We build cells that join aluminium panels and profiles by friction stir welding. Our gantry machines cannot follow curved seams, so we need a six-axis, floor-mounted robot arm that carries its own stirring spindle.

1. Volume: 60 arms a year.
2. Reach: at least 2,500 mm from the vertical turning axis to the wrist centre. The arm must face every direction, with no dead sector.
3. Payload: 500 kg on the tool flange, spindle included, with its centre of gravity up to 300 mm in front of the flange. The flange must follow ISO 9409-1, 200 mm pitch circle, because other tools will use it.
4. Welding: tool pointing down, on work 800 mm above the floor and 1,500 to 2,000 mm from the vertical axis. Forces are 10 kN along the tool and 3 kN across it, with peaks of 4 kN across.
5. Spindle: 3,000 rpm and 45 N m continuous. Its bearings must last 15,000 h at the steady forces.
6. Closed seams in one pass: 400° of flange turn without stopping, tool down.
7. Between welds: 45°/s about the vertical axis. Repeatability ±0.1 mm.
8. The process control needs the force at the tool and a picture of the joint ahead of it.
9. Without power the arm holds its pose. If the control fails, the three large axes must stop mechanically without wrecking their drives.
10. Site: concrete floor, with the anchored foot inside 1,400 × 1,400 mm. The hall crane lifts 3,200 kg.
11. Environment: indoor hall, 10 to 40 °C.
12. Supply: our existing control cabinets, which are not part of this request. They feed the arm at 400 V through three size 24 B rectangular connectors. Coolant at 4 bar and dry air at 6 bar arrive in 8 mm tube.

**Design reasoning**

**What the weld and the payload ask of the joints**

Two cases size the arm. Link masses are first estimates: link arm 475 kg, forearm 417, fork 160, swing housing 77, flange with spindle 171.

- Payload at full stretch. About A2 (the shoulder): 475 × 0.65 + 417 × 1.3 + 160 × 2.05 + 77 × 2.4 + 500 × 2.92 = 2,820 kg m, or 28 kN m.
- Welding, tool down. The tip lies 290 + 545 = 835 mm below the wrist centre, so a 4 kN side peak puts 3.3 kN m on A4 or A5. The 10 kN passes through the wrist centre and loads neither.

**Decisions**

1. **Proportions.** The shoulder stands 500 mm out, the link is 1,300 mm long, and the wrist centre lies 1,025 mm along and 55 mm below the elbow. Reach is 500 + 1,300 + √(1,025² + 55²) = 2,826 mm.

2. **High ratios on the large axes.** A2 and A3 have 500:1 cycloidal reducers and 8 kW motors of 48 N m. At 250:1 the motor would give 48 × 250 × 0.8 = 9.6 kN m, too little for either case. A1 has 5 × 86 = 430:1, and 3,500 rpm then gives 49°/s.

| Axis | Needed, kN m | Rated, kN m |
|---|---|---|
| A1 | 4 × 2.0 = 8 | 13.5 |
| A2, payload | 28 − 14 (decision 3) = 14 | 17 |
| A2, weld at 2,000 mm | 15 thrust + 1 side + 8 counterbalance − 10 weight = 14 | 17 |
| A3, weld | 8.6 thrust + 5.6 side − 2.1 hand = 12.1 | 13.5 |
| A4 | 4 × 0.835 = 3.3 | 3.5 |
| A5 | 4 × 0.835 = 3.3 | 3.6 |
| A6, spindle's peak torque of 100 N m | 0.1 | 2.3 |

   These ratings hold below 3 rpm of the joint, where a reducer bears about 1.6 times its 15 rpm torque.

3. **A hydropneumatic counterbalance.** A2 cannot hold 28 kN m alone. Coil springs would store about 15 kJ, which at 600 MPa takes some 100 kg of wire. One cylinder, bore 75 and rod 35, has 3,456 mm² of oil area. With the link level, 200 bar × 3,456 mm² × 0.20 m gives 14 kN m. With the link upright its line passes through A2 and it gives nothing. Pressure may reach an estimated 280 bar on a hot day. The barrel's 8.5 mm wall then carries 28 × 75 / (2 × 8.5) = 124 MPa in S355. The accumulators are rated 350 bar. A burst disc guards them, and a switch opens the stop circuit under 120 bar.

4. **A one-sided link arm.** A fork-shaped link would need a second bearing and would shut in the forearm. The box section is 328 × 246 mm at its narrowest, with 18 mm walls. It has about 1.5 million mm³ of modulus, so even the full 28 kN m would give only 19 MPa of bending. The process hose climbs its outside and the motor leads its inside.

5. **Wrist motors behind the elbow.** Three motors of 18 kg at the wrist would load A2 with 1.2 kN m, against 0.5 behind the elbow, and fatten the hand. Instead, three concentric shafts (60, 40 and 20 mm) run through the forearm. The outer one drives A4. The others turn by mitre gears onto toothed belts in the fork's cheeks, for A5 and A6. The price is that A4 moves A5 and A6, and A5 moves A6, which the control must subtract.

6. **Leads through the middle of A1.** The A1 motor stands off centre and drives a hollow reducer. The leads hang from a clamp at the top of a 128 mm tube and enter the drum in a slack bow. At least 750 mm is free to twist: 185° / 0.75 m = 247°/m, against 360°/m for the cable. Held at the deck, only about 220 mm would twist, at 840°/m.

7. **A trailing stop on A1.** ±185° leaves no dead sector, but a fixed stop cannot allow more than a turn. A lug therefore throws a lever over between two stops.

8. **Stops that fold.** A1 to A3 end on soft aluminium cups that fold at about 135 kN. On A2 that is 135 × 0.296 = 40 kN m, against 57.5 momentary for the reducer. On A3 it is 135 × 0.258 = 35, against 45. A cup that has been hit is replaced.

9. **A retractor for the wrist hose.** A fixed loop would leave over half a metre hanging beside the tool. A swivel would have to pass power, signals, water and air. A spring seat with 650 mm of stroke takes up the slack. Its rate is 81,500 × 5⁴ / (8 × 79³ × 22) = 0.59 N/mm, so it pulls with 51 to 433 N.

10. **A direct-drive spindle.** 45 N m at 3,000 rpm is 14 kW. A built-in, water-jacketed motor keeps the spindle slim, where a belt drive would stand beside the joint. The front bearings are a back-to-back 7314 pair.
    - Side load at the pair: 3 × 441 / 241 = 5.5 kN.
    - Equivalent load: 0.57 × 5.5 + 0.93 × 10 = 12.4 kN.
    - Life, at a catalogue rating of about 193 kN for the pair: (193 / 12.4)³ million turns, or 20,900 h.
    - If the pair tilted freely, the tail bearing would carry 3 × 200 / 241 = 2.5 kN. A 6010, at a catalogue rating of about 23 kN, would last only (23 / 2.5)³ million turns, or 4,300 h. The 15,000 h need 2.5 × 2,700^(1/3) = 34.8 kN. The tail therefore runs in a sealed 6210, 50 × 90 × 20. At a catalogue rating of about 35 kN it lasts (35 / 2.5)³ million turns, or 15,200 h. A back-to-back pair resists tilting and takes part of that load itself, which is the tail's reserve. A roller bearing NU1010 would bear more, but it comes open and would need greasing.

    Three load cells carry the housing. A camera looks through a ring lamp at the joint.

11. **A hot-work tool.** The stirring tool is H13. Its shoulder bears 10,000 / 254 = 39 MPa. The pin's root, less its three flats, has a modulus of 47 mm³. With 4 kN at half its length it sees 4,000 × 3 / 47 = 255 MPa. That load reverses at every turn, so fatigue of the hot, notched root must still be worked out.

**Making 60 a year**

- Base, column, link arm, forearm, fork and swing housing: sand-cast ductile iron. These closed, curved boxes would need long welds and stress relief as fabrications. Most machined faces carry 4 mm of stock, and the link arm's reducer seats have relief grooves for cutter and wheel.
- Wrist covers: sand-cast A356.
- Most shafts, sleeves, cylinder and spindle parts: turned, with fits ground. Seal lands are hardened. The three long wrist shafts are sawn from hardened, ground shafting.
- Spur gears: hobbed in 42CrMo4, induction-hardened on the teeth and polished. The bodies stay cold and keep their size.
- Most plates and the connector box: laser-cut, and folded or welded where needed.
- Hose clamps, retractor shells and brackets: laser-sintered PA12, without moulds. Steel sleeves carry screw preload past the plastic where it matters.
- Bought: reducers, servos, bearings, seals, mitre gears, belts, accumulators, spindle motor, load cells and connectors.

**Assembly and service**

1. Build the A1 reducer, wheel and pinion into the column. Set it on the base with its stop lever.
2. Anchor four floor plates, bolt the base down, then fit the connector box and A1 motor.
3. Hang the link arm with both reducers, then fit the A2 motor and resolver box.
4. Pin on the counterbalance, bleed it and charge it.
5. Mount the forearm and A3 motor.
6. Build the wrist with its three shafts, slide it in from the front, and fit wheels, plate and motors from behind.
7. Mount adapter, load cells and spindle.
8. Lay in hoses and leads, close clamps and shells, fill the oil baths, and zero each axis by its pin holes.

Water and air enter on their own plate, away from the electrical box. The tool changes by one side screw, and its holder by a bolt reached from the front.

**Check against the brief**

| Target | Verdict |
|---|---|
| 60 a year | Met: no process needs series tooling beyond casting patterns |
| Reach 2,500 mm, no dead sector | Met: 2,826 mm, ±185° |
| 500 kg at 300 mm, ISO flange | Load met by the estimate: A2 14 of 17 kN m, or 16 at the upper estimate of 30, so repeat the sum with the finished masses; A4 500 × 9.81 × 0.59 = 2.9 kN m of 3.5. Flange met: pitch circle, pilot and its 250 mm across are to the standard; at the 228 of the spindle's adapter it would be 22 too small. The hose post stands 1 mm in front of its face. With A5 bent to 120° its rear edge is 263 × 0.866 − 125 × 0.5 = 165 mm off the forearm's axis, and the fork beside it reaches 115 |
| Weld forces in the zone | Met by the estimate; A4 has only 5% spare at 4 kN, but needs 2.5 of 3.5 kN m at the steady 3 kN, and has a short-time 8.8 for the peaks |
| 3,000 rpm, 45 N m | Speed met. Torque just missed: the drag of bearings and seal comes off the motor's 45 N m, so work it out and fit a motor that is stronger by as much |
| Spindle bearings 15,000 h | Front pair about 20,900 h by the sum. Tail bearing unsure: 15,200 h at worst, more as the pair resists tilting, but on a rough rating. Get the maker's, and the grease's life |
| 400° of flange turn | To be tested: 560° allowed with the wrist bent |
| 45°/s | Met: 49°/s available |
| ±0.1 mm | To be tested |
| Force and picture | Picture met: one camera. Force unproven: of 10 kN each of the three 120 kN load cells sees at most 3.3, so work out their resolution under the screws' preload |
| Holds without power | Met by the sum: A2's brake holds 90 × 500 = 45 kN m against 14; with the counterbalance empty it is 45 against an estimated 28, to be tested. A3's holds 30 against 10, and A4's 32 × 1.75 × 115 = 6.4 against 2.9. The 60 N m brake of A1 and A3 would hold 30, too thin for an arm that could drop 500 kg, which asks for 1.5 × 28,000 / 500 = 84 N m. Closing at speed, the brake stays under the reducer's momentary 57.5, and under the 1.6 × 34 = 54 that the reducer's screws grip. To be checked with the motor's maker: the length of A2's motor, drawn 30 mm over the others', and that all six brakes together draw no more than the 6 A at 24 V that the cabinets give them |
| Mechanical stops | Missed by the estimate if the motor still drives: on A2 its peak torque adds 34 × 33 / 296 = 3.8 kJ while the cup folds, and the payload brings 1.0 at 40°/s, but the cup takes 4.5 (as on A1; on A3 2.4). Add limit switches that cut the motors' power ahead of the stops, or longer cups. Work out each axis's energy at full load and speed for them; then to be tested by crushing cups |
| Foot in 1,400 mm | Met: 1,240 mm. The anchors' hold is to be worked out once the buyer names the concrete's grade |
| 3,200 kg crane | Met by the estimate: 2,640 to 2,840 kg, so weigh the first |
| 10 to 40 °C | To be tested: counterbalance pressure at both ends |
| Cabinets, water, air | Met: three 24 B sockets, three 8 mm couplings |

Weak spots, all still open:

- The control must keep A4 + A6 within ±350°, and above −210° when A5 is bent past 5°. Otherwise the hose runs out. Ask the buyer whether the cabinets can hold this limit and the next.
- Past 95° of A5 the control must keep the hose clamp out of the bend.
- A4 and A6 have no mechanical stops. A switch at the front end of the retractor's stroke must be added to the stop circuit.
- The 6210 at the spindle's tail has hardly any life to spare beyond what the front pair gives it by resisting tilting. If its maker rates it under 34.8 kN, a larger one must replace it.
- Polished gear flanks are less exact than ground ones.

The release of the model below waits for the length and the current of A2's stronger brake, and for the open sums, answers and changes above.

design.py (build123d, millimetres) builds the pieces and their assembly, and ends with product, the parts list, where each made piece names the folder of its shop programs. Part 1 of 6:

FILE: design.py
"""Six-axis friction stir welding robot, 500 kg class, with its spindle and dress pack."""
import functools
import math
from bisect import bisect
from itertools import accumulate, groupby
from typing import NamedTuple

from build123d import *


# ================================================================ ways of stating sizes
class Screws(NamedTuple):
    """A set of screws. Their heads bear on `seat`; they pass `grip` of metal and then enter their thread."""
    d: int
    length: int
    seat: Location
    spots: list
    grip: float
    sunk: float = 0
    standard: str = "ISO4762"

    @property
    def places(self):
        return [self.seat * Pos(x, y) for x, y in self.spots]


class Drilling(NamedTuple):
    """A hole that runs down the z of `at`: kind is drill, counterbore, ream (ground, over 25) or tap. sink: the diameter of a 90 degree countersink."""
    at: Location
    d: float
    depth: float
    kind: str = "drill"
    pitch: float = 0
    sink: float = 0


class Seat(NamedTuple):
    """A face, recess or bore: the ring between two diameters is cut away from `at` up to `height`."""
    at: Location
    outer: float
    inner: float
    height: float


class Reducer(NamedTuple):
    """A cycloidal reducer, measured from its carrier's face."""
    carrier: float
    body: float
    flange: float
    flange_from: float
    flange_to: float
    length: float
    input_d: float


class Servo(NamedTuple):
    """A servo motor, measured from its flange's face."""
    square: float
    length: float
    flange: float
    spigot: float
    circle: float
    screw: int
    shaft: float
    shaft_length: float
    rotor: float
    brake: float = 40


class Gear(NamedTuple):
    """Involute spur teeth between two heights."""
    module: float
    teeth: int
    start: float
    end: float

    @property
    def tip(self):
        return self.module * (self.teeth + 2)


def polar(r, angle):
    return r * math.cos(math.radians(angle)), r * math.sin(math.radians(angle))


def circle_of(count, d, first=0.0):
    return [polar(d / 2, first + 360 * k / count) for k in range(count)]


def corners(x, y):
    return [(x, y), (-x, y), (-x, -y), (x, -y)]


def up(z):
    return Pos(0, 0, z)


def spun(angle):
    return Rot(0, 0, angle)


def radial(d, angle, z):
    """On the skin of a round piece, looking outward."""
    return spun(angle) * Pos(d / 2, 0, z) * Rot(0, 90, 0)


def sleeve(outer, bore, start, end, edge=0.0):
    """Half section of a ring or a rod: (diameter, z, chamfer) for each corner."""
    inner = edge if bore else 0
    return [(bore, start, inner), (outer, start, edge), (outer, end, edge), (bore, end, inner)]


HERE, DOWN = Location(), Rot(180, 0, 0)
AHEAD = Location(Plane((0, 0, 0), (0, 1, 0), (1, 0, 0)))
BACK = Location(Plane((0, 0, 0), (0, -1, 0), (-1, 0, 0)))
NEAR = Location(Plane((0, 0, 0), (1, 0, 0), (0, -1, 0)))  # toward the link arm's side
FAR = Location(Plane((0, 0, 0), (-1, 0, 0), (0, 1, 0)))  # toward the motors' side
ONE = [(0, 0)]

# ================================================================ standards and fits
PITCH = {3: 0.5, 4: 0.7, 5: 0.8, 6: 1, 8: 1.25, 10: 1.5, 12: 1.75, 16: 2, 20: 2.5, 24: 3}  # ISO 261
CLEARANCE = {3: 3.4, 4: 4.5, 5: 5.5, 6: 6.6, 8: 9, 10: 11, 12: 13.5, 16: 17.5, 20: 22, 24: 26}  # ISO 273
CAP_HEAD = {3: (5.5, 2.5), 4: (7, 3), 5: (8.5, 4), 6: (10, 5), 8: (13, 6), 10: (16, 8), 12: (18, 10), 16: (24, 14), 20: (30, 17)}  # ISO 4762: head, key
KEY = {20: (6, 6, 3.5), 25: (8, 7, 4), 28: (8, 7, 4), 38: (10, 8, 5), 40: (8, 7, 4), 60: (8, 7, 4)}  # DIN 6885: width, height, seat; tubes take the low key
KEY_LENGTH = {6: 22, 8: 22, 10: 45}
KEY_ROOM = 0.3  # over a key's back
SLIP, PRESS, SHRINK, RUNNING = 0.04, 0.02, 0.08, 0.1  # on diameter: spigots, pins, hubs that are warmed to fit, inside a bought unit
SEAL_GRIP = 0.3  # a rubber-cased seal is larger than its bore, DIN 3760
BORE_MINUS = 0.012  # a bearing's bore lies under its size, ISO 492
STOCK = 4
EDGE_BREAK = 0.4  # on cut edges that a hand meets
# The spur gears are finish-hobbed in tempered steel; only the teeth's skin is hardened, by induction, so the bodies stay cold and keep their size.
# The flanks are polished afterwards, in place of grinding
BACKLASH = 0.3
CIRCLIPS = {40: (37.5, 1.75, 1.85), 60: (57, 2, 2.15), 65: (62, 2.5, 2.65)}  # DIN 471: groove's root, ring's thickness, groove's width

# ================================================================ skeleton
FLOOR_PLATE = (220, 620, 25)
SHOULDER_OUT, SHOULDER_UP, LINK, ELBOW_DROP, FOREARM, HAND = 500, 1045, 1300, 55, 1025, 290
RANGES = {"A1": (-185, 185), "A2": (-40, 110), "A3": (-190, 54), "A4": (-350, 350), "A5": (-120, 120), "A6": (-350, 350)}  # from link upright, forearm level
AT_BASE = up(FLOOR_PLATE[2])
SHOULDER = Pos(SHOULDER_OUT, 0, SHOULDER_UP)
AT_LINK = AT_BASE * SHOULDER
AT_ELBOW = AT_LINK * up(LINK)
AT_ARM = AT_ELBOW * up(-ELBOW_DROP)
AT_WRIST = AT_ARM * Pos(FOREARM, 0, 0)
AT_HEAD = AT_WRIST * AHEAD * up(HAND)

# ================================================================ drives; catalogue sizes
MAIN_SERVO = Servo(190, 385, 16, 180, 215, 12, 38, 80, 110)  # IEC 60072 flange FF215
A2_SERVO = MAIN_SERVO._replace(length=415, brake=70)  # its brake holds the arm even with the counterbalance empty
WRIST_SERVO = Servo(148, 275, 12, 130, 165, 10, 28, 42, 84)  # IEC 60072 flange FF165
REDUCERS = {
    "A1": Reducer(460, 580, 670, 110, 150, 190, 220),
    "A2": Reducer(340, 400, 470, 30, 65, 135, 64),
    "A3": Reducer(290, 345, 405, 26, 56, 150, 64),
    "A4": Reducer(220, 250, 300, 7, 122, 135, 90),
    "A5": Reducer(185, 225, 270, 16, 38, 100, 44),
    "A6": Reducer(172, 195, 234, 8, 52, 70, 44),
}
R1, R2, R3, R4, R5, R6 = REDUCERS.values()
RATIOS = {"A1": 86, "A2": 500, "A3": 500, "A4": 115, "A5": 125, "A6": 141}
INPUT_BORES = {"A1": 150, "A2": 38, "A3": 38, "A4": 60, "A5": 25, "A6": 25}
DECK, A2_FACE, A3_FACE, A4_FACE, A5_FACE, A6_FACE = 330, 84, 166, 393, 159, 267  # where each carrier's face lies on its axis
PILOT = 6  # depth of a carrier's pilot
AT_REDUCER = {
    "A1": AT_BASE * up(DECK),
    "A2": AT_LINK * NEAR * up(A2_FACE),
    "A3": AT_ELBOW * NEAR * up(A3_FACE),
    "A4": AT_WRIST * AHEAD * up(-A4_FACE) * DOWN,
    "A5": AT_WRIST * FAR * up(A5_FACE) * DOWN,
    "A6": AT_WRIST * AHEAD * up(A6_FACE) * DOWN,
}
BEARINGS = {"6004": (20, 42, 12), "6008": (40, 68, 15), "6010": (50, 80, 16), "6012": (60, 95, 18), "6205": (25, 52, 15),
            "6208": (40, 80, 18), "6210": (50, 90, 20), "7314": (70, 150, 35), "61826": (130, 165, 18), "NNF5010": (50, 80, 40)}  # ISO 15
NEEDLE_CUPS = {"HK2016": (20, 26, 16), "HK4020": (40, 47, 20)}  # drawn cups, ISO 3245
BUFFER = (40, 25)
# A1 to A3 end on soft aluminium cups, which fold at about 135 kN over 0.6 of their wall: 4.5 kJ the long one, 2.4 kJ the short one.
# That force keeps each reducer under its momentary torque. A cup that has been hit is replaced
CRUSH_D, CRUSH_BORE, CRUSH_FLOOR, CRUSH_LONG, CRUSH_SHORT, CAP_HEIGHT = 40, 27, 5, 60, 35, 4
LONG_CRUSH_STOP, SHORT_CRUSH_STOP = ([(CLEARANCE[8], 0), (CRUSH_D, 0, 0.5), (CRUSH_D, length, 0.5), (CRUSH_BORE, length, 0.5), (CRUSH_BORE, CRUSH_FLOOR), (CLEARANCE[8], CRUSH_FLOOR)]
                                     for length in (CRUSH_LONG, CRUSH_SHORT))
STOP_CAP = [(0, -8), (CRUSH_BORE + 1, -8, 1), (CRUSH_BORE + 1, 0), (CRUSH_D, 0), (CRUSH_D, CAP_HEIGHT, 2), (0, CAP_HEIGHT)]
OVERRUN = 1  # degrees from the end of a range to its stop

# ================================================================ base
FLOOR_PLATE_OUT, PLATE_CORNER, FOOT_HALF, FOOT_PAD, FOOT_HEIGHT = 510, 4, 528, 350, 46
SIDES = (0, 90, 180, 270)
AT_FLOOR_PLATES = [spun(a) * Pos(FLOOR_PLATE_OUT, 0) for a in SIDES]
ANCHORS, ANCHOR_D, ANCHOR_HEIGHT = [(75, 115), (75, -115), (0, 275), (0, -275)], 20, 58
FOOT_BOLTS = [(500, 145), (500, -145)]
DRUM_TOP, DECK_UNDER = 587, 290
TUBE_SEAL = (140, 170, 15)
BASE_SECTION = [(890, -STOCK), (1018, -STOCK), (1016, 28), (880, 143), (866, DRUM_TOP), (834, DRUM_TOP), (838, 346), (800, 326), (510, 326),
                (490, DECK + PILOT), (162, DECK + PILOT), (162, DECK_UNDER - STOCK), (436, DECK_UNDER - STOCK), (460, 298), (808, 298),
                (842, 280), (844, 135), (950, 42), (890, 34)]
BASE_RIB = [(235, 300), (425, 300), (425, 170), (412, 170)]  # under the deck
BASE_RIBS, BASE_RIB_T = 6, 18
WINDOW, WINDOW_UP, WINDOW_ANGLE = (240, 68, 18), 85, -36
BOX_PAD, BOX_UP = 446, 355
BOX_W, BOX_H, BOX_DEPTH, BOX_FOOT, BOX_T, BOX_RADIUS = 350, 370, 100, 32, 4, 4
BOX_SLOPE, BOX_SLOPE_FROM = 30, 115  # the front leans back above the connectors
BOX_FRAME, BOX_MOUTH = (BOX_W + 2 * BOX_FOOT, BOX_H + 10, 8), (BOX_W - 20, BOX_H - 30, 12)
BOX_SPOTS = [(way * (BOX_W / 2 + 20), y) for way in (1, -1) for y in (160, 0, -160)]
BOX_GASKET, GASKET_T, BOX_GAP = (BOX_W + 40, BOX_H + 8, 12), 6, 4  # squeezed by a third
BOX_BOSS_D = 20  # six bosses stop the frame, and locate the gasket by its notches
BOX_WALL_FROM = BOX_GAP + BOX_T
BOX_WAY, BOX_WAY_UP, WAY_COLLAR = (230, 84, 20), 232, (12, 400, 442)  # cable way through the drum; its collar's wall, from, to
AT_BOX = AT_BASE * up(BOX_UP) * BACK * up(BOX_PAD)
AT_BOX_SIDES = [AT_BOX * AHEAD * up(x) for x in (BOX_W / 2 - BOX_T, -BOX_W / 2)]
AT_TRANSIT, TRANSIT_T, TRANSIT_SQUEEZE = AT_BASE * up(BOX_WAY_UP) * BACK * up(WAY_COLLAR[1] + 6), 30, 8  # shuts the cable way
TRANSIT_HOLES = {**{f"motor {k}": (13, 90 - 30 * (k % 3), 16 - 32 * (k // 3)) for k in range(6)},  # the lead's diameter, x, y
                 "earth": (4, 0, -16), "data": (7, -10, 16), "switch": (5, -30, -16), "spindle": (16, -75, 16), "signals": (9, -75, -16)}
SOCKETS = [(115, 30), (0, 30), (-115, 30)]  # motors X30, data X31, process X40
SOCKET_CUTOUT, SOCKET_HOLES = (35, 112, 3), corners(16, 65)  # size 24 B bulkhead housing, EN 175301-801
AT_SOCKETS = [AT_BOX * Pos(x, y, BOX_DEPTH) for x, y in SOCKETS]
# Water in, water out and air enter by a plate of their own on the far side of the drum, where a leak runs to the floor
MEDIA_ANGLE, MEDIA_PLATE, MEDIA_WAY, MEDIA_SPOTS, MEDIA_HOLE = 120, (180, 66, 6), (124, 40, 12), [(x, 0) for x in (40, 0, -40)], 16.5
MEDIA_PAD = spun(MEDIA_ANGLE) * up(220) * AHEAD * up(BOX_PAD)
AT_MEDIA_PLATE = AT_BASE * MEDIA_PAD
AT_MEDIA_COUPLINGS = [AT_MEDIA_PLATE * Pos(x, y, BOX_T) for x, y in MEDIA_SPOTS]
AT_BASE_EARTH, LUG_T, LUG_MOUTH = AT_BASE * Pos(-115, 65, DECK_UNDER) * DOWN, 1, Pos(12, 0, 14)  # under the deck

# ================================================================ rotating column
SKIRT, CEILING, DISC_TOP = DECK + R1.flange_to, 576, 622
COLUMN_DISC = [(132, CEILING), (R1.body - 2 * STOCK, CEILING), (R1.body - 2 * STOCK, SKIRT - STOCK), (672, SKIRT - STOCK), (672, 530), (640, 550),
               (640, 578), (664, 590), (878, 590), (878, 604), (862, 611), (300, DISC_TOP), (132, DISC_TOP)]
HORN_FOOT, HORN_BACK, HORN_WALL = 600, 85, 18
HORN = [(-90, 272, 4, 340), (-55, 273, 7, 350), (60, 254, 15, 335), (185, 220, 18, 266), (235, 196, 16, 222)]  # y, radius, its centre's drop under A2, x of the front foot
A2_MOTOR_FACE, A2_MOUTH = 50, 336
HORN_ROOM = [(STOCK - A2_MOTOR_FACE, 272, 8, 345), (60, 254, 15, 330), (150, 231, 18, 284), (216, 206, 17, 234)]
SPINE = [(605, -290, -215, 96), (660, -308, -222, 66), (760, -345, -232, 54), (900, -385, -240, 54), (945, -380, -238, 40)]  # z, rear end's x and y, thickness
SPINE_FRONT = (235, -52)
STOP_RIB, STOP_RIB_Y = [(215, 135), (250, 135), (258, 110), (296, -125), (240, -125)], (52, 86)
A2_STOP_R, A2_STOP_Y, A2_LUG = 296, 114, (112, 23)  # the lug's middle, and the angle from there to the seat of a stop that it touches
STOP_POST, STOP_WEB = [(-22, 0), (22, 0), (22, -36), (-22, -80)], [(-60, 80), (-40, 80), (25, 4), (25, -38), (-60, -123), (-80, -100)]  # outward and along the stop, from its seat
A1_WHEEL_TEETH, A1_PINION_TEETH = Gear(4, 100, 0, 34), Gear(4, 20, 0, 38)
A1_MOTOR_ANGLE, TOWER_TOP = 130, 900
TOWER = spun(A1_MOTOR_ANGLE) * Pos(A1_WHEEL_TEETH.module * (A1_WHEEL_TEETH.teeth + A1_PINION_TEETH.teeth) / 2, 0)
TOWER_SECTION = [(172, 606), (240, 606), (210, 640), (206, 835), (250, 862), (250, TOWER_TOP + STOCK), (172, TOWER_TOP + STOCK)]
COLUMN_CLAMP = Pos(-76, -468, 623) * spun(82)
A2_OIL_ANGLE, A2_OIL_Y = 70, 66
BREATHER, BREATHER_BOSS = SHOULDER * NEAR * radial(552, A2_OIL_ANGLE, A2_OIL_Y), 35
AT_MAIN_MOTORS = [AT_BASE * TOWER * up(TOWER_TOP), AT_LINK * NEAR * up(A2_MOTOR_FACE) * DOWN * spun(180), AT_ELBOW * FAR * up(185)]
# A1 input stage, in oil; covers, lids and motor flanges take liquid gasket, the reducers only round their pilots and the mouths of oil rooms
AT_A1_WHEEL = AT_REDUCER["A1"] * up(R1.length + 4) * spun(A1_MOTOR_ANGLE + 180 / A1_WHEEL_TEETH.teeth)
A1_WHEEL_BORE, A1_WHEEL_WEB = 165, 16
A1_WHEEL = [(A1_WHEEL_BORE, 0, 1), (A1_WHEEL_TEETH.tip, 0, 1), (A1_WHEEL_TEETH.tip, A1_WHEEL_TEETH.end, 1), (350, A1_WHEEL_TEETH.end),
            (330, A1_WHEEL_WEB), (A1_WHEEL_BORE, A1_WHEEL_WEB, 1)]
AT_A1_PINION = AT_BASE * TOWER * up(DECK + R1.length + 2)
A1_JOURNAL, A1_JOURNAL_D, A1_KEY, A1_SHAFT_TOP = 54, 40.01, 268, 296  # k5
A1_CLIP_GROOVE = (CIRCLIPS[40][0], A1_JOURNAL + BEARINGS["6208"][2], A1_JOURNAL + BEARINGS["6208"][2] + CIRCLIPS[40][2])  # the shaft hangs by its circlip on the 6208
A1_PINION = [(0, 0), (A1_PINION_TEETH.tip, 0, 1), (A1_PINION_TEETH.tip, A1_PINION_TEETH.end, 1), (49, A1_PINION_TEETH.end), (49, A1_JOURNAL),
             (A1_JOURNAL_D, A1_JOURNAL), (A1_JOURNAL_D, A1_JOURNAL + 24), (38 - SLIP, A1_JOURNAL + 28), (38 - SLIP, A1_SHAFT_TOP, 1), (0, A1_SHAFT_TOP)]
RETAINER, RETAINER_SPOTS, AT_RETAINERS = (28, 3), circle_of(2, 102, 90), AT_BASE * TOWER * up(CEILING) * DOWN  # washers ISO 7094 keep the 6208 in its seat
COUPLING = sleeve(62, 38, -142, -14, 1)  # from the motor's face
# The leads through A1 hang free from a clamp in the top of the cable tube, close to the axis, and reach the drum's wall in a slack bow under the deck
TUBE_BORE, TUBE_TOP, BOW_OUT, BOW_UP, ARCH_R = 128, 900, 170, 110, 85
CABLE_TUBE = [(TUBE_BORE, DECK_UNDER - 6, 2), (139.9, DECK_UNDER - 6, 2), (139.9, CEILING - 2), (140 + SHRINK, CEILING), (140 + SHRINK, DISC_TOP),
              (148, DISC_TOP), (148, TUBE_TOP, 2), (TUBE_BORE, TUBE_TOP, 2)]
AT_LEAD_CLAMP, LEAD_CLAMP_DEPTH, LEAD_CLAMP_LIP, LEAD_CLAMP_SQUEEZE = AT_BASE * up(TUBE_TOP), 40, (144, 6), 2
LEAD_CLAMP = [(0, -LEAD_CLAMP_DEPTH), (TUBE_BORE + LEAD_CLAMP_SQUEEZE, -LEAD_CLAMP_DEPTH, 3), (TUBE_BORE + LEAD_CLAMP_SQUEEZE, 0), (LEAD_CLAMP_LIP[0], 0),
              (*LEAD_CLAMP_LIP, 2), (0, LEAD_CLAMP_LIP[1])]
MEDIA_TUBES = ("water in", "water out", "air")
BUNDLE = {"spindle": (0, 0), **{f"motor {k}": spot for k, spot in zip((1, 0, 2, 3, 4, 5), circle_of(6, 38, 30))},  # each lead's place in the clamp
          **dict(zip(("data", *reversed(MEDIA_TUBES), "signals", "switch"), circle_of(6, 60)))}
# resolver converter box on the far face
RDC_BOX, RDC_WALL, RDC_FLOOR, RDC_LID_T = (170, 120, 42), 10, 8, 3
RDC_CORNER, RDC_POCKET, BOARD_CORNER = 8, (RDC_BOX[0] - 2 * RDC_WALL, RDC_BOX[1] - 2 * RDC_WALL, 9), 4
RDC_PAD, RDC_PAD_SIZE = Pos(290, 0, 790) * FAR * up(238), (RDC_BOX[0] - 30, RDC_BOX[1] - 30, 12)
AT_RDC = AT_BASE * RDC_PAD
BOARD, BOARD_HOLES, BOARD_SPACER = (140, 90, 1.6), corners(64, 39), 10
AT_BOARD = AT_RDC * up(RDC_FLOOR + BOARD_SPACER)
BOARD_PLUGS = [(30, 34, 0), (8, 34, 0), (-14, 34, 0), (60, 20, -90), (60, -2, -90), (60, -24, -90), (37, -36, 0)]  # x, y, angle: six resolvers, supply and bus
GLAND_UP = 30
GLANDS = [Pos(x, RDC_BOX[1] / 2, GLAND_UP) * Rot(-90, 0, 0) for x, *_ in BOARD_PLUGS[:3]] + [Pos(RDC_BOX[0] / 2, y, GLAND_UP) * Rot(0, 90, 0) for y in (22, 1, -20, -41)]

# ================================================================ counterbalance
# With the link upright its line passes through A2, and the oil stands at 170 bar. Level it has 200 bar; swung fast to the end on a hot day, 280.
# Swung fast back from a long stay there in a cold hall it falls to 135 for a moment, which is still above the pressure switch's setting.
BALANCE_TILT, PIVOT_REACH, CRANK, BALANCE_Y = 11.5, 900, 205, 360
PIVOT = SHOULDER * NEAR * Pos(*polar(PIVOT_REACH, 180 + BALANCE_TILT))
CRANK_PIN = NEAR * Pos(*polar(CRANK, 180 + BALANCE_TILT))
AT_CYLINDER = AT_BASE * PIVOT * up(BALANCE_Y) * spun(BALANCE_TILT) * Rot(0, 90, 0)  # z along the rod, x along the pins
PIN_D, PIVOT_BOSS, CLEVIS_GAP, CLEVIS_D, CLEVIS_FACE = 50, (132, 205, 320), 44, 172, 424
EYE_D, EYE_W, EYE_FLAT = 164, 78, 68
PIN_HOLE, EYE_BORE = PIN_D + 0.02, BEARINGS["NNF5010"][1] - 0.035  # G7 and P7, ISO 286
BARREL_D, BARREL_FLANGE, BARREL_SPIGOT, CYLINDER_BORE, ROD_D, MANIFOLD_AT = 92, 122, 83, 75, 35, 440
MANIFOLD, MANIFOLD_CORNER, MANIFOLD_CIRCLE, SPOT_FACE = (100, 330, 48), 24, 102, (28, 1)  # ports to ISO 9974-1
BARREL = [(CYLINDER_BORE, EYE_FLAT), (EYE_W, EYE_FLAT), (BARREL_D, EYE_FLAT + 7), (BARREL_D, 366), (BARREL_FLANGE, 384), (BARREL_FLANGE, MANIFOLD_AT, 1),
          (BARREL_SPIGOT - SLIP, MANIFOLD_AT), (BARREL_SPIGOT - SLIP, MANIFOLD_AT + 4, 0.5), (CYLINDER_BORE + 3, MANIFOLD_AT + 4), (CYLINDER_BORE, MANIFOLD_AT - 1)]
# The rod's gland slides into the manifold from the oil's side; the oil presses it on its collar, and a circlip keeps it there when empty; from the manifold's rear face
ROD_GLAND_D, ROD_GLAND_TO, GLAND_COLLAR, ROD_SEAL_D, ROD_SEAL_TO, WIPER_FROM = 66, 103, (72, 26, 32), 45, 85, 96
MANIFOLD_BORE = [(BARREL_SPIGOT, 0, 0.5), (BARREL_SPIGOT, 6.4), (GLAND_COLLAR[0] + 1, 6.4), (GLAND_COLLAR[0] + 1, GLAND_COLLAR[2]), (ROD_GLAND_D + 1.6, GLAND_COLLAR[2]),
                 (ROD_GLAND_D, GLAND_COLLAR[2] + 3), (ROD_GLAND_D, MANIFOLD[2], 0.5)]
GLAND_GROOVE, GLAND_PLAY = (ROD_GLAND_D - 4.8, 38, 42), 0.06
GLAND_CLIP_GROOVE = (CIRCLIPS[65][0], MANIFOLD[2], MANIFOLD[2] + CIRCLIPS[65][2])
ROD_GLAND = [(ROD_SEAL_D, GLAND_COLLAR[1], 1), (*GLAND_COLLAR[:2], 0.5), (GLAND_COLLAR[0], GLAND_COLLAR[2]), (ROD_GLAND_D - GLAND_PLAY, GLAND_COLLAR[2]),
             (ROD_GLAND_D - GLAND_PLAY, MANIFOLD[2]), (ROD_GLAND_D - 1, MANIFOLD[2] + 2), (ROD_GLAND_D - 1, ROD_GLAND_TO, 5), (ROD_SEAL_D, ROD_GLAND_TO, 0.5), (ROD_SEAL_D, WIPER_FROM),
             (ROD_D + 0.25, WIPER_FROM), (ROD_D + 0.25, ROD_SEAL_TO), (ROD_SEAL_D, ROD_SEAL_TO)]
# The bush is E6 and s6, ISO 4379. Pressing closes its bore by 0.04, which leaves 0.06 of play on the plated rod.
CHROME = 0.02  # a side, on the rod as it is ground and drawn
ROD_GROUND = ROD_D - SLIP - 2 * CHROME
ROD_GUIDE = sleeve(ROD_SEAL_D + 0.05, ROD_D + 0.06, GLAND_COLLAR[1], GLAND_COLLAR[1] + 50, 0.5)
ROD_SEAL, ROD_WIPER = sleeve(ROD_SEAL_D + SEAL_GRIP, ROD_D - 1.5, ROD_SEAL_TO - 8, ROD_SEAL_TO), sleeve(ROD_SEAL_D + SEAL_GRIP, ROD_D - 1, WIPER_FROM, ROD_GLAND_TO)
# The piston stays clear of the manifold until A2's stop has folded right down
PISTON_BOSS, PISTON_FROM, PISTON_TO, ROD_SHOULDER, ROD_THREAD = 71, 87, 127, 615, (27, 2, 32)  # the piston's thread is blind, so no oil passes it
PISTON_D, PISTON_GROOVE, GUIDE_RING = CYLINDER_BORE - 0.4, (CYLINDER_BORE - 11, 105, 109.2), (CYLINDER_BORE - 5, 5.6)  # housings to ISO 7425-1 and ISO 10766
GUIDE_GROOVES = [(GUIDE_RING[0], z, z + GUIDE_RING[1]) for z in (90.5, 118)]
PISTON_SEAL = sleeve(CYLINDER_BORE + 1.2, PISTON_GROOVE[0] - SEAL_GRIP, PISTON_GROOVE[1] + 0.5, PISTON_GROOVE[2] - 0.5)
PISTON = [(0, PISTON_BOSS), (44, PISTON_BOSS, 1), (44, PISTON_FROM), (PISTON_D, PISTON_FROM, 1), (PISTON_D, PISTON_TO, 1), (0, PISTON_TO)]
PISTON_ROD = [(0, PISTON_TO - ROD_THREAD[2]), (ROD_THREAD[0], PISTON_TO - ROD_THREAD[2], 1.5), (ROD_THREAD[0], PISTON_TO), (ROD_GROUND, PISTON_TO, 1),
              (ROD_GROUND, ROD_SHOULDER, 1), (ROD_THREAD[0], ROD_SHOULDER), (ROD_THREAD[0], ROD_SHOULDER + ROD_THREAD[2], 1.5), (0, ROD_SHOULDER + ROD_THREAD[2])]
ROD_THREADS = [(PISTON_TO - ROD_THREAD[2], PISTON_TO - 4), (ROD_SHOULDER + 4, ROD_SHOULDER + ROD_THREAD[2])]
ROD_RELIEFS = [(ROD_THREAD[0] - 3, z, z + 4) for z in (PISTON_TO - 4, ROD_SHOULDER)]  # with a full radius
ROD_FLATS, ROD_FLAT_W, SPANNER_HOLES = [radial(30, a, ROD_SHOULDER - 16) for a in (0, 180)], 16, circle_of(2, 56)  # both threads are drawn to 450 N m
ROD_EYE_D, ROD_EYE_W, ROD_EYE_NECK = 110, 38, 48
ROD_EYE_REACH = PIVOT_REACH - CRANK - ROD_SHOULDER
AT_CYLINDER_EYE, AT_ROD_EYE = (pin * up(BALANCE_Y) * spun(BALANCE_TILT) for pin in (AT_BASE * PIVOT, AT_LINK * CRANK_PIN))
CYLINDER_EYE = sleeve(EYE_D, EYE_BORE, -EYE_W / 2, EYE_W / 2, 1)
PIVOT_PIN = [(0, 234), (PIN_D, 234, 1), (PIN_D, BALANCE_Y + 40), (58, BALANCE_Y + 40), (58, BALANCE_Y + 41), (100, BALANCE_Y + 41),
             (100, BALANCE_Y + 47, 1), (0, BALANCE_Y + 47)]
# A screw through a keeper behind the column's boss draws the pivot pin's shoulder and both inner rings against the boss, with 150 N m
KEEPER_D, KEEPER_T, KEEPER_FACE = 58, 12, PIVOT_BOSS[1] + 2
KEEPER_SEAT, PIN_KEEPER = PIVOT * up(KEEPER_FACE) * DOWN, sleeve(KEEPER_D, CLEARANCE[16], 0, KEEPER_T, 0.5)
AT_KEEPER = AT_BASE * KEEPER_SEAT
ROD_PIN = [(0, 294), (PIN_D, 294, 1), (PIN_D, CLEVIS_FACE), (64, CLEVIS_FACE), (64, CLEVIS_FACE + 6, 1), (0, CLEVIS_FACE + 6)]
# A shim, picked to fill the gap, backs the rod eye's inner ring on the clevis: the pin is pressed in against the link arm, and not through the rollers
CLEVIS_SHIM = sleeve(62, PIN_D + 0.2, BALANCE_Y - CLEVIS_GAP / 2, BALANCE_Y - BEARINGS["NNF5010"][2] / 2)
DIMPLE, DIMPLE_DEPTH = radial(PIN_D, 250, 403), 3  # in the rod pin, for its set screw
ACCUMULATOR_OUT, ACCUMULATOR_D, ACCUMULATOR_LENGTH, OIL_WAY = 130, 154, 280, (14.5, 18)  # oil way's size and height
AT_MANIFOLD = AT_CYLINDER * up(MANIFOLD_AT)
ACCUMULATOR_PORTS = [Pos(0, way * ACCUMULATOR_OUT) * DOWN for way in (1, -1)]
MANIFOLD_ENDS = [Pos(0, way * (MANIFOLD[1] / 2 - SPOT_FACE[1]), OIL_WAY[1]) * Rot(-90 * way, 0, 0) for way in (1, -1)]
MANIFOLD_SIDE_PORTS = [Pos(MANIFOLD[0] / 2 - SPOT_FACE[1], y, OIL_WAY[1]) * Rot(0, 90, 0) for y in (110, -110, 68, -68)]  # gauge, fill valve, burst disc, pressure switch
SWITCH_LENGTH = 56

# ================================================================ link arm
LINK_PLANE = Plane((0, 0, 0), (0, 0, 1), (0, -1, 0))
LINK_ROWS = [(x, -half, half, inner, outer, n, mid) for x, half, inner, outer, n, mid in [
    (-45, 257, 152, 488, (2.4, 4), 280), (60, 253, 152, 492, (2.5, 4), 285), (200, 231, 166, 495, (3, 4), 300), (330, 207, 208, 495, (3.8, 5), 330),
    (430, 192, 236, 495, (4.2, 5), 350), (530, 183, 250, 495, (4.5, 5), 360), (730, 171, 252, 494, (5, 5), 365), (930, 164, 244, 490, (5, 5), 360),
    (1100, 170, 234, 486, (5, 5), 352), (1290, 182, 228, 480, (5, 5), 345), (1482, 182, 228, 480, (5, 5), 345)]]
LINK_END, LINK_WALL = (182, "z"), 18
LINK_SLOPE = up(LINK) * NEAR * up(400) * Rot(-19, 0, 0)  # the flat that closes the top
HOOD = [(-300, -30), (-130, -14), (30, 26), (160, 8), (300, -42)]  # lower edge of the hood, x and z
SHOULDER_HUB = [(0, 95), (530, 95), (532, 200), (528, 258), (514, 268), (490, 266), (300, 250), (0, 246)]
ELBOW_HUB = [(0, 177), (444, 177), (440, 246), (388, 322), (350, 337), (300, 343), (0, 343)]
A3_STOP_R, A3_STOP_Y, A3_LUG = 258, 198, (-90, 28)
A3_STOP_BOSS, A3_STOP_NECK = [(0, -130), (14, -130), (26, -66), (52, -24), (52, 0), (0, 0)], [(-14, -3), (14, -3), (4, -124), (-4, -124)]
A3_STOP_WEB, A3_STOP_WEB_Y = [(-60, -3), *A3_STOP_NECK[1:3], (-130, -124)], (27, 71)  # from the stop toward the forearm
CLEVIS_SWEEP = [(60, 30), (10, 68), (-110, 170), (-220, 170), (-220, -140), (190, -140)]  # room for the rod, from the pin
LINK_CLAMPS = [up(z) * NEAR * up(499) for z in (205, 975)]
HARNESS_PADS = [up(-10) * NEAR * up(348), up(LINK - 8) * NEAR * up(408)]
HARNESS_WAY = (94, 50)

# ================================================================ forearm
ARM_REAR, ARM_FRONT, ARM_WALL = 288, FOREARM - A4_FACE - R4.flange_to, 15
ARM_ROWS = [(x, -half, half, low, high, n, 0) for x, half, low, high, n in [
    (-ARM_REAR - STOCK, 138, -256, 258, 5), (-170, 140, -250, 260, 3.8), (-60, 146, -200, 258, 3), (40, 152, -172, 240, 2.5),
    (160, 158, -159, 195, 2.2), (300, 156, -154, 162, 2.05), (420, 152, -152, 152, 2), (ARM_FRONT + STOCK, 150, -150, 150, 2)]]
ELBOW = up(ELBOW_DROP)
A3_WALL, A3_PLATE_FACE, A3_MOUTH = 134, 160, 264
ARM_BOSS = [(0, -A3_PLATE_FACE - STOCK), (326, -A3_PLATE_FACE - STOCK), (336, -120), (424, 20), (444, 120), (440, A3_FACE + PILOT), (0, A3_FACE + PILOT)]
ARM_BOSS_ROOM = [(0, -170), (A3_MOUTH - 2 * STOCK, -170), (A3_MOUTH - 2 * STOCK, -130), (306, -112), (392, 24), (408, 110), (380, A3_WALL - STOCK),
                 (64, A3_WALL - STOCK), (64, 180), (0, 180)]
BULKHEAD, BULKHEAD_HUB, A4_SEAL, GEAR_MOUTH = (162, 138), (110, 133), (60, 85, 8), (228, 140, 466)
MOTOR_PITCH, MOTOR_PLATE = 165, (268, 504, 20, 70)
AT_MOTOR_PLATE = AT_ARM * AHEAD * up(-ARM_REAR) * DOWN
AT_WRIST_MOTORS = [AT_MOTOR_PLATE * Pos(0, y, MOTOR_PLATE[2]) for y in (MOTOR_PITCH, -MOTOR_PITCH, 0)]  # A4 below, A5 above, A6 between
PLATE_DOWELS, DOWEL = [(104, 140), (-112, -75)], (10, 30)
LEDGE_CLAMP, LEDGE_HARNESS = Pos(392, -125, 148), Pos(268, -105, 192)
ARM_PLUG, ARM_PLUG_BOSS = Pos(-225, 0, 0) * FAR * up(146), 40  # fills the spur gears' oil bath
# A3 input and the three wrist shafts
AT_A3_PLATE = AT_ELBOW * FAR * up(A3_PLATE_FACE)
A3_PLATE = [(MAIN_SERVO.spigot, -6, 1), (A3_MOUTH - SLIP, -6, 1), (A3_MOUTH - SLIP, 0), (320, 0, 1), (320, 25, 2), (MAIN_SERVO.spigot, 25, 1)]
A3_KEYS, A3_SEAL = (-110, -392), (48, 72, 8)  # the key passes inside the seal's lip
A3_SHAFT = [(0, -420), (38 - SLIP, -420, 1), (38 - SLIP, -358), (A3_SEAL[0] - 4, -358), (A3_SEAL[0], -351), (A3_SEAL[0], -330), (42, -324), (42, -142, 1),
            (38 + SLIP, -142), (38 + SLIP, -80, 1), (0, -80)]
AT_SHAFTS = AT_ARM * AHEAD
A4_WHEEL_TEETH, A5_WHEEL_TEETH = Gear(3, 70, -198, -174), Gear(3, 70, -234, -210)
A4_PINION_TEETH, A5_PINION_TEETH = Gear(3, 40, -135, -109), Gear(3, 40, -99, -73)  # from the motor's face
PINION_END = BULKHEAD[0] - BEARINGS["6010"][2] - ARM_REAR - MOTOR_PLATE[2]  # each pinion ends in a 6010 in the bulkhead
PINION_AXES = [BACK * Pos(0, y) for y in (-MOTOR_PITCH, MOTOR_PITCH)]
CLIP_RECESS, PULLER_SPOTS = 7, circle_of(2, 120, 90)  # in each wheel's rear face
TUBE_LEAD_IN = 1
A5_APEX, A6_APEX = 296, 276  # cross shafts behind the wrist centre: belts 880-8M and 840-8M
BEVEL_MODULE, BEVEL_TEETH, BEVEL_FACE, BEVEL_FRONT, BEVEL_BACK = 3, 28, 16, 31, 57
WRIST_SHAFTS = {  # diameter, bore, from, to, middles of the keys
    "A4": (60, 44, A4_WHEEL_TEETH.start, 600, (-177, 560)),
    "A5": (40, 24, A5_WHEEL_TEETH.start, FOREARM - A5_APEX - BEVEL_FRONT, (-214, FOREARM - A5_APEX - 45)),
    "A6": (20, 0, -264, FOREARM - A6_APEX + BEVEL_BACK + 12, (-251, FOREARM - A6_APEX + 44)),
}
CUP_SEATS = {"A4": ("HK4020", 56), "A5": ("HK2016", 48)}  # in each end of a tube, so deep that the cups lie past the shrunk hubs
CLIP_GROOVES = {axis: (CIRCLIPS[d][0], start + CLIP_RECESS - CIRCLIPS[d][2], start + CLIP_RECESS) for axis, (d, hollow, start, *_) in WRIST_SHAFTS.items() if hollow}
A6_COUPLING = [(20, -70, 0.5), (50, -70, 1), (50, -6, 1), (28, -6, 0.5), (28, -43), (20, -43)]
PINION_SPACER = sleeve(48, 40.1, FOREARM - A4_FACE, FOREARM - A5_APEX - BEVEL_BACK, 0.5)
# In the A4 reducer's carrier, a lip seal behind the 6008 runs on the middle shaft and keeps the fork's oil out of the forearm
A5_SEAL, A5_SEAL_TO, A5_SEAL_SHOULDER, A4_HUB_TO = (40, 62, 7), 23, 52, 25  # depths from the carrier's face

# ================================================================ wrist
FORK_REAR, CROTCH = A4_FACE + 4, 198
CROTCH_BEVEL = [(6 - CROTCH, 70), (-30 - CROTCH, 118), (6 - CROTCH, 118)]  # x, z
FORK_NECK = [(0, 350), (258, 350), (272, 364), (272, FORK_REAR + STOCK), (0, FORK_REAR + STOCK)]
A4_CASE_SPOTS = [polar(138, way * (76 + 8 * k)) for way in (1, -1) for k in range(7)]  # where a screw passes the cheeks
FORK_ROWS = [(-362, -112, 126, -126, 126, 2.1, 0), (-320, -112, 165, -123, 123, 2.6, 0), (-260, -110, 190, -115, 115, 3.6, 0), (-CROTCH, -108, 194, -105, 105, 5, 0)]
CHEEK_FRONT, CHEEK_REAR, CHEEK_LENGTH, CHEEK_WAIST = 115, 104, 276, 1000  # radii, and the distance between the ends' centres
NEAR_CHEEK, FAR_CHEEK = (74, 92, 120), (A5_FACE, 177, 205)  # inner face, floor of the belt room, rim
CHEEK_RIM, CARRIER_RELIEF = 18, 110  # the cutter for the A5 carrier's face starts in the relief
COVER_SKIN = [(0, 0), (12, 1), (26, 8), (38, 23), (45, 50)]  # height, step in from the outline
COVER_STOCK = 2
COVER_ROOM = [(-5, 20), (14, 21), (30, 27), (39, 52)]
COVER_NOTCHES = ([spun(a) * Pos(CHEEK_FRONT - 9, 0) for a in (30, 90, -90, -30)]
                 + [Pos(-CHEEK_LENGTH, 0) * spun(a) * Pos(CHEEK_REAR - 9, 0) for a in (90, 150, -150, -90)])
COVER_SPOTS, COVER_NOTCH, COVER_GRIP = [tuple(notch.position)[:2] for notch in COVER_NOTCHES], 14, 9
AT_COVERS = [AT_WRIST * NEAR * up(NEAR_CHEEK[2]), AT_WRIST * FAR * spun(180) * up(FAR_CHEEK[2])]
SWING_SIDE, SWING_FLAT, SWING_FRONT = 70, 186, A6_FACE - R6.flange_to
SWING_DRUM = [(0, -SWING_SIDE - STOCK), (204, -SWING_SIDE - STOCK), (212, 0), (236, 30), (284, 56), (296, 76), (296, 146), (288, 154), (0, 154)]
SWING_NECK = [(0, 0), (196, 0), (216, 90), (232, 150), (236, 186), (236, SWING_FRONT + STOCK), (0, SWING_FRONT + STOCK)]
SWING_PAD, SWING_PAD_AT = (20, 64, 6), NEAR * Pos(200, 0, 121)
# gear train in the wrist
CARTRIDGE_D, CARTRIDGE_FLANGE, CARTRIDGE_LIP, CARTRIDGE_CIRCLE = 95, 130, 10, 112
GEAR_ROOM, GEAR_ROOM_Y, GEAR_ROOM_TO, CARTRIDGE_RELIEF = (190, 166, 50), 40, 330, 101
CARTRIDGE_BOSS_D, CARTRIDGE_BOSS_FROM = 136, 110  # walls the A5 cartridge in, from the oil bath to the far cheek
MESH = spun(180 / BEVEL_TEETH)
AT_A5_CROSS = AT_WRIST * Pos(-A5_APEX, 0, 0) * FAR
AT_A6_CROSS = AT_WRIST * Pos(-A6_APEX, 0, 0) * NEAR
AT_TRUNNION, AT_A5_INPUT, AT_A6_INPUT = AT_WRIST * NEAR, AT_WRIST * FAR, AT_WRIST * AHEAD
SHORT_REACH, LONG_REACH = NEAR_CHEEK[1] + CARTRIDGE_LIP, FAR_CHEEK[1] + CARTRIDGE_LIP  # outer end of a cartridge
PULLEY_TEETH, PULLEY_D, PULLEY_FACE, BELT_W, BELT_T = 36, 90.3, (13, 41), 25, 2.6  # ISO 13050 H8M

GROOVE_DEPTH, GROOVE_ROOT, GROOVE_TIP, GROOVE_FLANK = 3.6, 2.6, 0.9, 7  # the two radii, and degrees
PULLEY_HUB, PULLEY_LAND = 42, (31, 1.5)  # the land bears on the inner ring alone, and the keyway runs right through it
PULLEY = [(25, 0, 0.5), (PULLEY_LAND[0], 0), PULLEY_LAND, (PULLEY_HUB, PULLEY_LAND[1], 0.5), (PULLEY_HUB, 10), (100, 10, 0.5), (100, PULLEY_FACE[0], 0.5),
          (PULLEY_D, PULLEY_FACE[0]), (PULLEY_D, PULLEY_FACE[1]), (25, PULLEY_FACE[1], 0.5)]
PULLEY_WASHER = (100, 3)
AT_PULLEYS = [AT_A5_CROSS * MESH * up(LONG_REACH), AT_A5_INPUT * up(LONG_REACH), AT_A6_CROSS * MESH * up(SHORT_REACH), AT_TRUNNION * MESH * up(SHORT_REACH)]
BEVEL_KEY, PULLEY_KEY, A5_INPUT_KEY = 45, 24, 130
BEARING_SEAT, ABUTMENT = BEARINGS["6205"][1] - PRESS, 32
CARTRIDGE_SEAL = (ABUTMENT, 45, 7)  # runs on the spacer, and keeps the gears' oil from the belts
TENSIONER_D, TENSIONER_HUB, TENSIONER_THROW, TENSIONER_FACE, TENSIONER_GRIP = 80, 36, 8, (21, 49), 45
TENSIONER_SEATS = [side * Pos(-CHEEK_LENGTH / 2, (PULLEY_D - TENSIONER_D) / 2 + TENSIONER_THROW, cheek[1] + 2) for side, cheek in ((FAR * spun(180), FAR_CHEEK), (NEAR, NEAR_CHEEK))]
AT_TENSIONERS = [AT_WRIST * seat * Pos(0, -TENSIONER_THROW) for seat in TENSIONER_SEATS]  # turned about its screw, the roller pushes one span of the belt out: the lower in the far cheek, the upper in the near one
BUSH_D = 66
CENTRING_BUSH = [(45, A5_FACE - 8, 0.5), (BUSH_D + 0.05, A5_FACE - 8, 1), (BUSH_D + 0.05, FAR_CHEEK[1]), (78, FAR_CHEEK[1], 0.5), (78, LONG_REACH, 1),
                 (BEARING_SEAT, LONG_REACH, 0.5), (BEARING_SEAT, LONG_REACH - 15), (45, LONG_REACH - 15)]


def cartridge_section(face, reach, rim=None):
    """A flanged sleeve with a 6205 seat at each end."""
    rim = rim or [(CARTRIDGE_FLANGE, face, 1), (CARTRIDGE_FLANGE, reach, 1)]
    return [(BEARING_SEAT, BEVEL_BACK, 0.5), (CARTRIDGE_D - 2 * SLIP, BEVEL_BACK, 1), (CARTRIDGE_D - 2 * SLIP, face), *rim,
            (BEARING_SEAT, reach, 0.5), (BEARING_SEAT, reach - 15), (45, reach - 15), (45, BEVEL_BACK + 15), (BEARING_SEAT, BEVEL_BACK + 15)]


def cross_shaft_section(reach):
    """The pulley's screw draws pulley, inner rings, spacer and gear against the head."""
    end = reach + PULLEY_FACE[1] - 0.5
    return [(0, BEVEL_FRONT - 3), (ABUTMENT, BEVEL_FRONT - 3, 0.5), (ABUTMENT, BEVEL_FRONT), (25, BEVEL_FRONT), (25, reach), (25 - PRESS, reach + 1), (25 - PRESS, end, 1), (0, end)]


def wheel_section(teeth, bore, hub, length):
    """Keyed, drawn on cold, and held by a circlip in its recess."""
    floor, end = teeth.start + CLIP_RECESS, teeth.start + length
    return [(bore - PRESS, floor, 0.3), (bore + 20, floor), (bore + 20, teeth.start, 1), (teeth.tip, teeth.start, 1), (teeth.tip, teeth.end, 1), (hub, teeth.end), (hub, end, 0.5),
            (bore - PRESS, end, 1)]


def pinion_section(teeth):
    shoulder = PINION_END + BEARINGS["6010"][2]
    return [(40, PINION_END, 0.5), (50, PINION_END, 1), (50, shoulder), (56, shoulder, 0.5), (56, teeth.start), (teeth.tip, teeth.start, 1), (teeth.tip, teeth.end, 1), (50, teeth.end),
            (50, -6, 1), (28, -6, 0.5), (28, -44), (40, -44)]


LONG_CARTRIDGE, SHORT_CARTRIDGE = cartridge_section(FAR_CHEEK[1], LONG_REACH), cartridge_section(NEAR_CHEEK[1], SHORT_REACH)
# The A5 reducer locates the hand, so the 61826 floats. Its inner ring is pressed on at the bench, and lies between the trunnion's collar and a ring;
# its outer ring is a push fit in the cheek, where a shoulder keeps it from the swing housing.
SUPPORT_FROM, SUPPORT_FLOAT, SUPPORT_COLLAR = NEAR_CHEEK[0] + 5, 0.8, 138
SUPPORT_BORE, SUPPORT_D, SUPPORT_W = BEARINGS["61826"]
TRUNNION = cartridge_section(SWING_SIDE, SHORT_REACH, [(SUPPORT_BORE + PRESS, SWING_SIDE, 1), (SUPPORT_BORE + PRESS, SUPPORT_FROM + SUPPORT_W),
                                                       (SUPPORT_COLLAR, SUPPORT_FROM + SUPPORT_W), (SUPPORT_COLLAR, SHORT_REACH, 0.5)])
TRUNNION_RING = sleeve(SUPPORT_COLLAR, SUPPORT_BORE + 0.2, SWING_SIDE + 0.2, SUPPORT_FROM, 0.3)
LONG_CROSS_SHAFT, SHORT_CROSS_SHAFT = cross_shaft_section(LONG_REACH), cross_shaft_section(SHORT_REACH)
LONG_SPACER, SHORT_SPACER = (sleeve(ABUTMENT, 25.2, BEVEL_BACK + 15, reach - 15, 0.3) for reach in (LONG_REACH, SHORT_REACH))
A5_INPUT_SHAFT = [(0, A5_INPUT_KEY - 14), (25 - PRESS, A5_INPUT_KEY - 14, 1), (25 - PRESS, LONG_REACH - 21), (ABUTMENT, LONG_REACH - 21), (ABUTMENT, LONG_REACH - 15),
                  (25, LONG_REACH - 15), *LONG_CROSS_SHAFT[4:]]
A4_WHEEL, A5_WHEEL = wheel_section(A4_WHEEL_TEETH, 60, 74, 36), wheel_section(A5_WHEEL_TEETH, 40, 60, 32)
THRUST_BEARING = sleeve(60, 40 + RUNNING, A5_WHEEL[-1][1], A4_WHEEL_TEETH.start - RUNNING)  # between the two tubes, so that each keeps the other against its shoulder
A4_PINION, A5_PINION = pinion_section(A4_PINION_TEETH), pinion_section(A5_PINION_TEETH)
FLANGE_BACK, FLANGE_D, FLANGE_PILOT, FLANGE_CIRCLE, FLANGE_PIN = A6_FACE - HAND, 250, 125, 200, (12, 24)  # ISO 9409-1-200, M12
TOOL_FLANGE = [(60, FLANGE_BACK, 1), (R6.carrier, FLANGE_BACK), (R6.carrier, FLANGE_BACK - 4, 0.5), (FLANGE_D, FLANGE_BACK - 4, 4), (FLANGE_D, 0, 1),
               (FLANGE_PILOT, 0, 1), (FLANGE_PILOT, -8), (60, -8, 1)]
AT_FLANGE_PIN = Pos(0, FLANGE_CIRCLE / 2)

# ================================================================ spindle, from the tool flange; y is up
ADAPTER_TO, CELLS_FROM, HOUSING_FROM, COLLAR_TO, HOUSING_TO, NOSE_TO, HOLDER_TO, TOOL_TIP = 50, 70, 100, 140, 385, 418, 485, 545
ADAPTER_D, COLLAR_D, HOUSING_D, JACKET_D, STATOR_D, ROTOR_D, PLATE_PILOT = 228, 340, 250, 205, 180, 110, 150
ADAPTER = [(108, -6, 1), (FLANGE_PILOT - SLIP, -6, 1), (FLANGE_PILOT - SLIP, 0), (ADAPTER_D, 0, 1), (ADAPTER_D, ADAPTER_TO, 1), (PLATE_PILOT - SLIP, ADAPTER_TO),
           (PLATE_PILOT - SLIP, ADAPTER_TO + 6, 1), (136, ADAPTER_TO + 6, 1), (136, 14), (108, 14)]
SENSOR_PLATE = sleeve(322, PLATE_PILOT, ADAPTER_TO, CELLS_FROM, 1)
CELL_D, CELL_RECESS, CELL_SPOTS = 36, 3, circle_of(3, 280, 90)  # let into plate and housing, the cells centre the spindle
LOAD_CELL = sleeve(CELL_D, 17, CELLS_FROM - CELL_RECESS, HOUSING_FROM + CELL_RECESS, 0.5)
# The front pair stands back to back: 20,000 h at 3000 rpm under 10 kN of thrust and 3 kN across the tool. Shaft, bearings and rotor come out forward as one
JACKET_FROM, JACKET_TO, MOTOR_ROOM_TO, FRONT_BEARINGS, TAIL_BEARING, THROAT = 122, 240, 250, 310, 94, 130
FRONT_SEAT, FRONT_WIDTH = BEARINGS["7314"][1:]
FRONT_TO, CAP_GAP = FRONT_BEARINGS + 2 * FRONT_WIDTH, 0.5  # the gap under its flange lets the nose cap clamp the outer rings
STACK, END_WINDING = (124, 232), 12  # the stator's laminations; its windings keep 6 from all steel
JACKET_ENTRY, JACKET_FRONT, JACKET_LAND = JACKET_D + 3, JACKET_D - 5, 20  # the bore is stepped, so each O-ring passes the cross holes free and meets a 17 degree lead-in
WATER_WAY = (192, JACKET_FROM + JACKET_LAND, JACKET_TO - JACKET_LAND)
SPINDLE_HOUSING = [(JACKET_ENTRY, HOUSING_FROM, 1), (COLLAR_D, HOUSING_FROM, 2), (COLLAR_D, COLLAR_TO, 2), (HOUSING_D, COLLAR_TO), (HOUSING_D, HOUSING_TO, 3),
                   (FRONT_SEAT, HOUSING_TO, 1), (FRONT_SEAT, FRONT_BEARINGS), (THROAT, FRONT_BEARINGS), (THROAT, MOTOR_ROOM_TO), (186, MOTOR_ROOM_TO), (186, JACKET_TO),
                   (JACKET_FRONT, JACKET_TO), (JACKET_FRONT, WATER_WAY[2]), (JACKET_D, WATER_WAY[2] - 8), (JACKET_D, JACKET_FROM + 4), (JACKET_ENTRY, JACKET_FROM - 1)]
JACKET = [(STATOR_D, JACKET_FROM, 1), (JACKET_D + SHRINK, JACKET_FROM, 1), (JACKET_D + SHRINK, WATER_WAY[1], 1), (JACKET_FRONT + SHRINK, WATER_WAY[1]),
          (JACKET_FRONT + SHRINK, JACKET_TO, 1), (STATOR_D, JACKET_TO, 1)]
JACKET_GROOVES = [(d - 4.8, z - 2, z + 2) for d, z in ((JACKET_D, JACKET_FROM + 12), (JACKET_FRONT, JACKET_TO - 10))]
SHIELD_FROM, SHIELD_D = 86, 234
END_SHIELD = [(76, SHIELD_FROM, 1), (SHIELD_D, SHIELD_FROM, 1), (SHIELD_D, HOUSING_FROM, 1), (JACKET_ENTRY - 2 * SLIP, HOUSING_FROM), (JACKET_ENTRY - 2 * SLIP, 106, 1), (110, 106),
              (110, TAIL_BEARING + 20, 1), (90, TAIL_BEARING + 20, 0.5), (90, TAIL_BEARING - 1), (76, TAIL_BEARING - 1)]
NOSE_SEAL = (85, 110, 12)
NOSE_CAP = [(NOSE_SEAL[1], FRONT_TO + 3, 0.5), (THROAT, FRONT_TO + 3), (THROAT, FRONT_TO), (FRONT_SEAT - 2 * SLIP, FRONT_TO, 0.5), (FRONT_SEAT - 2 * SLIP, HOUSING_TO + CAP_GAP),
            (200, HOUSING_TO + CAP_GAP, 1), (200, NOSE_TO, 3), (NOSE_SEAL[0] + 1, NOSE_TO, 0.5), (NOSE_SEAL[0] + 1, 396), (NOSE_SEAL[1], 396)]
SHAFT_TAIL, GAUGE_LINE, TAPER_D, TAPER_LENGTH = 56, 420, 44.45, 66  # steep taper 40, 7:24, ISO 297
TAPER_FLOOR, BOLT_SEAT = 350, 432  # the holder's draw bolt lies under the tool's shank, and is reached from the front
TAPER_END = TAPER_D - TAPER_LENGTH * 7 / 24
LOCKNUT_THREAD, LOCKNUT_FROM = (70, 2, FRONT_BEARINGS - 18, FRONT_BEARINGS - 4), FRONT_BEARINGS - 14  # for a KMK 14 nut
SPINDLE_SHAFT = [(0, SHAFT_TAIL), (40, SHAFT_TAIL, 1), (40, TAIL_BEARING - 4), (50, TAIL_BEARING - 4, 1), (50, TAIL_BEARING + 20), (60 + SHRINK, TAIL_BEARING + 20, 1),
                 (60 + SHRINK, JACKET_TO), (66, JACKET_TO), (66, LOCKNUT_THREAD[2]), (70, LOCKNUT_THREAD[2], 1.5), (70, FRONT_TO), (NOSE_SEAL[0], FRONT_TO, 1),
                 (NOSE_SEAL[0], GAUGE_LINE, 1), (TAPER_D, GAUGE_LINE), (TAPER_END, GAUGE_LINE - TAPER_LENGTH), (TAPER_END, TAPER_FLOOR), (20, TAPER_FLOOR), (0, TAPER_FLOOR - 6)]
LOCKNUT_RELIEF = (67, LOCKNUT_THREAD[3], FRONT_BEARINGS)
SHANK_D, SHANK_FROM, SHANK_FLAT, TOOL_SCREW_AT = 20, 450, (8.5, 14), 468  # side-lock shank, DIN 1835 B
TOOL_HOLDER = [(0, GAUGE_LINE - TAPER_LENGTH), (TAPER_END, GAUGE_LINE - TAPER_LENGTH), (TAPER_D, GAUGE_LINE), (TAPER_D, GAUGE_LINE + 2), (116, GAUGE_LINE + 2, 1),
               (116, 432), (72, 460), (72, 476), (56, HOLDER_TO), (0, HOLDER_TO)]
TOOL_FLAT = radial(2 * SHANK_FLAT[0], 0, TOOL_SCREW_AT)
DRIVE_PINS, DRIVE_PIN = circle_of(2, 63), (8, 20)
PIN_ROOT, PIN_TIP, PIN_FROM, PIN_FILLET, PIN_FLAT = 9, 6, TOOL_TIP - 6, 1.2, (3.4, 1)  # three flats on the pin move the metal: off the axis, and their root's radius
PIN_FLAT_ANGLES = (0, 120, 240)
STIRRING_TOOL = [(0, SHANK_FROM), (SHANK_D - PRESS, SHANK_FROM, 1), (SHANK_D - PRESS, HOLDER_TO), (36, HOLDER_TO, 0.5), (36, 510), (52, 512, 0.5), (52, 523, 0.5), (30, 527),
                 (18, PIN_FROM), (PIN_ROOT, PIN_FROM), (PIN_TIP, TOOL_TIP), (0, TOOL_TIP)]
ENCODER_D, ENCODER_EARS = 92, circle_of(3, 106, 30)
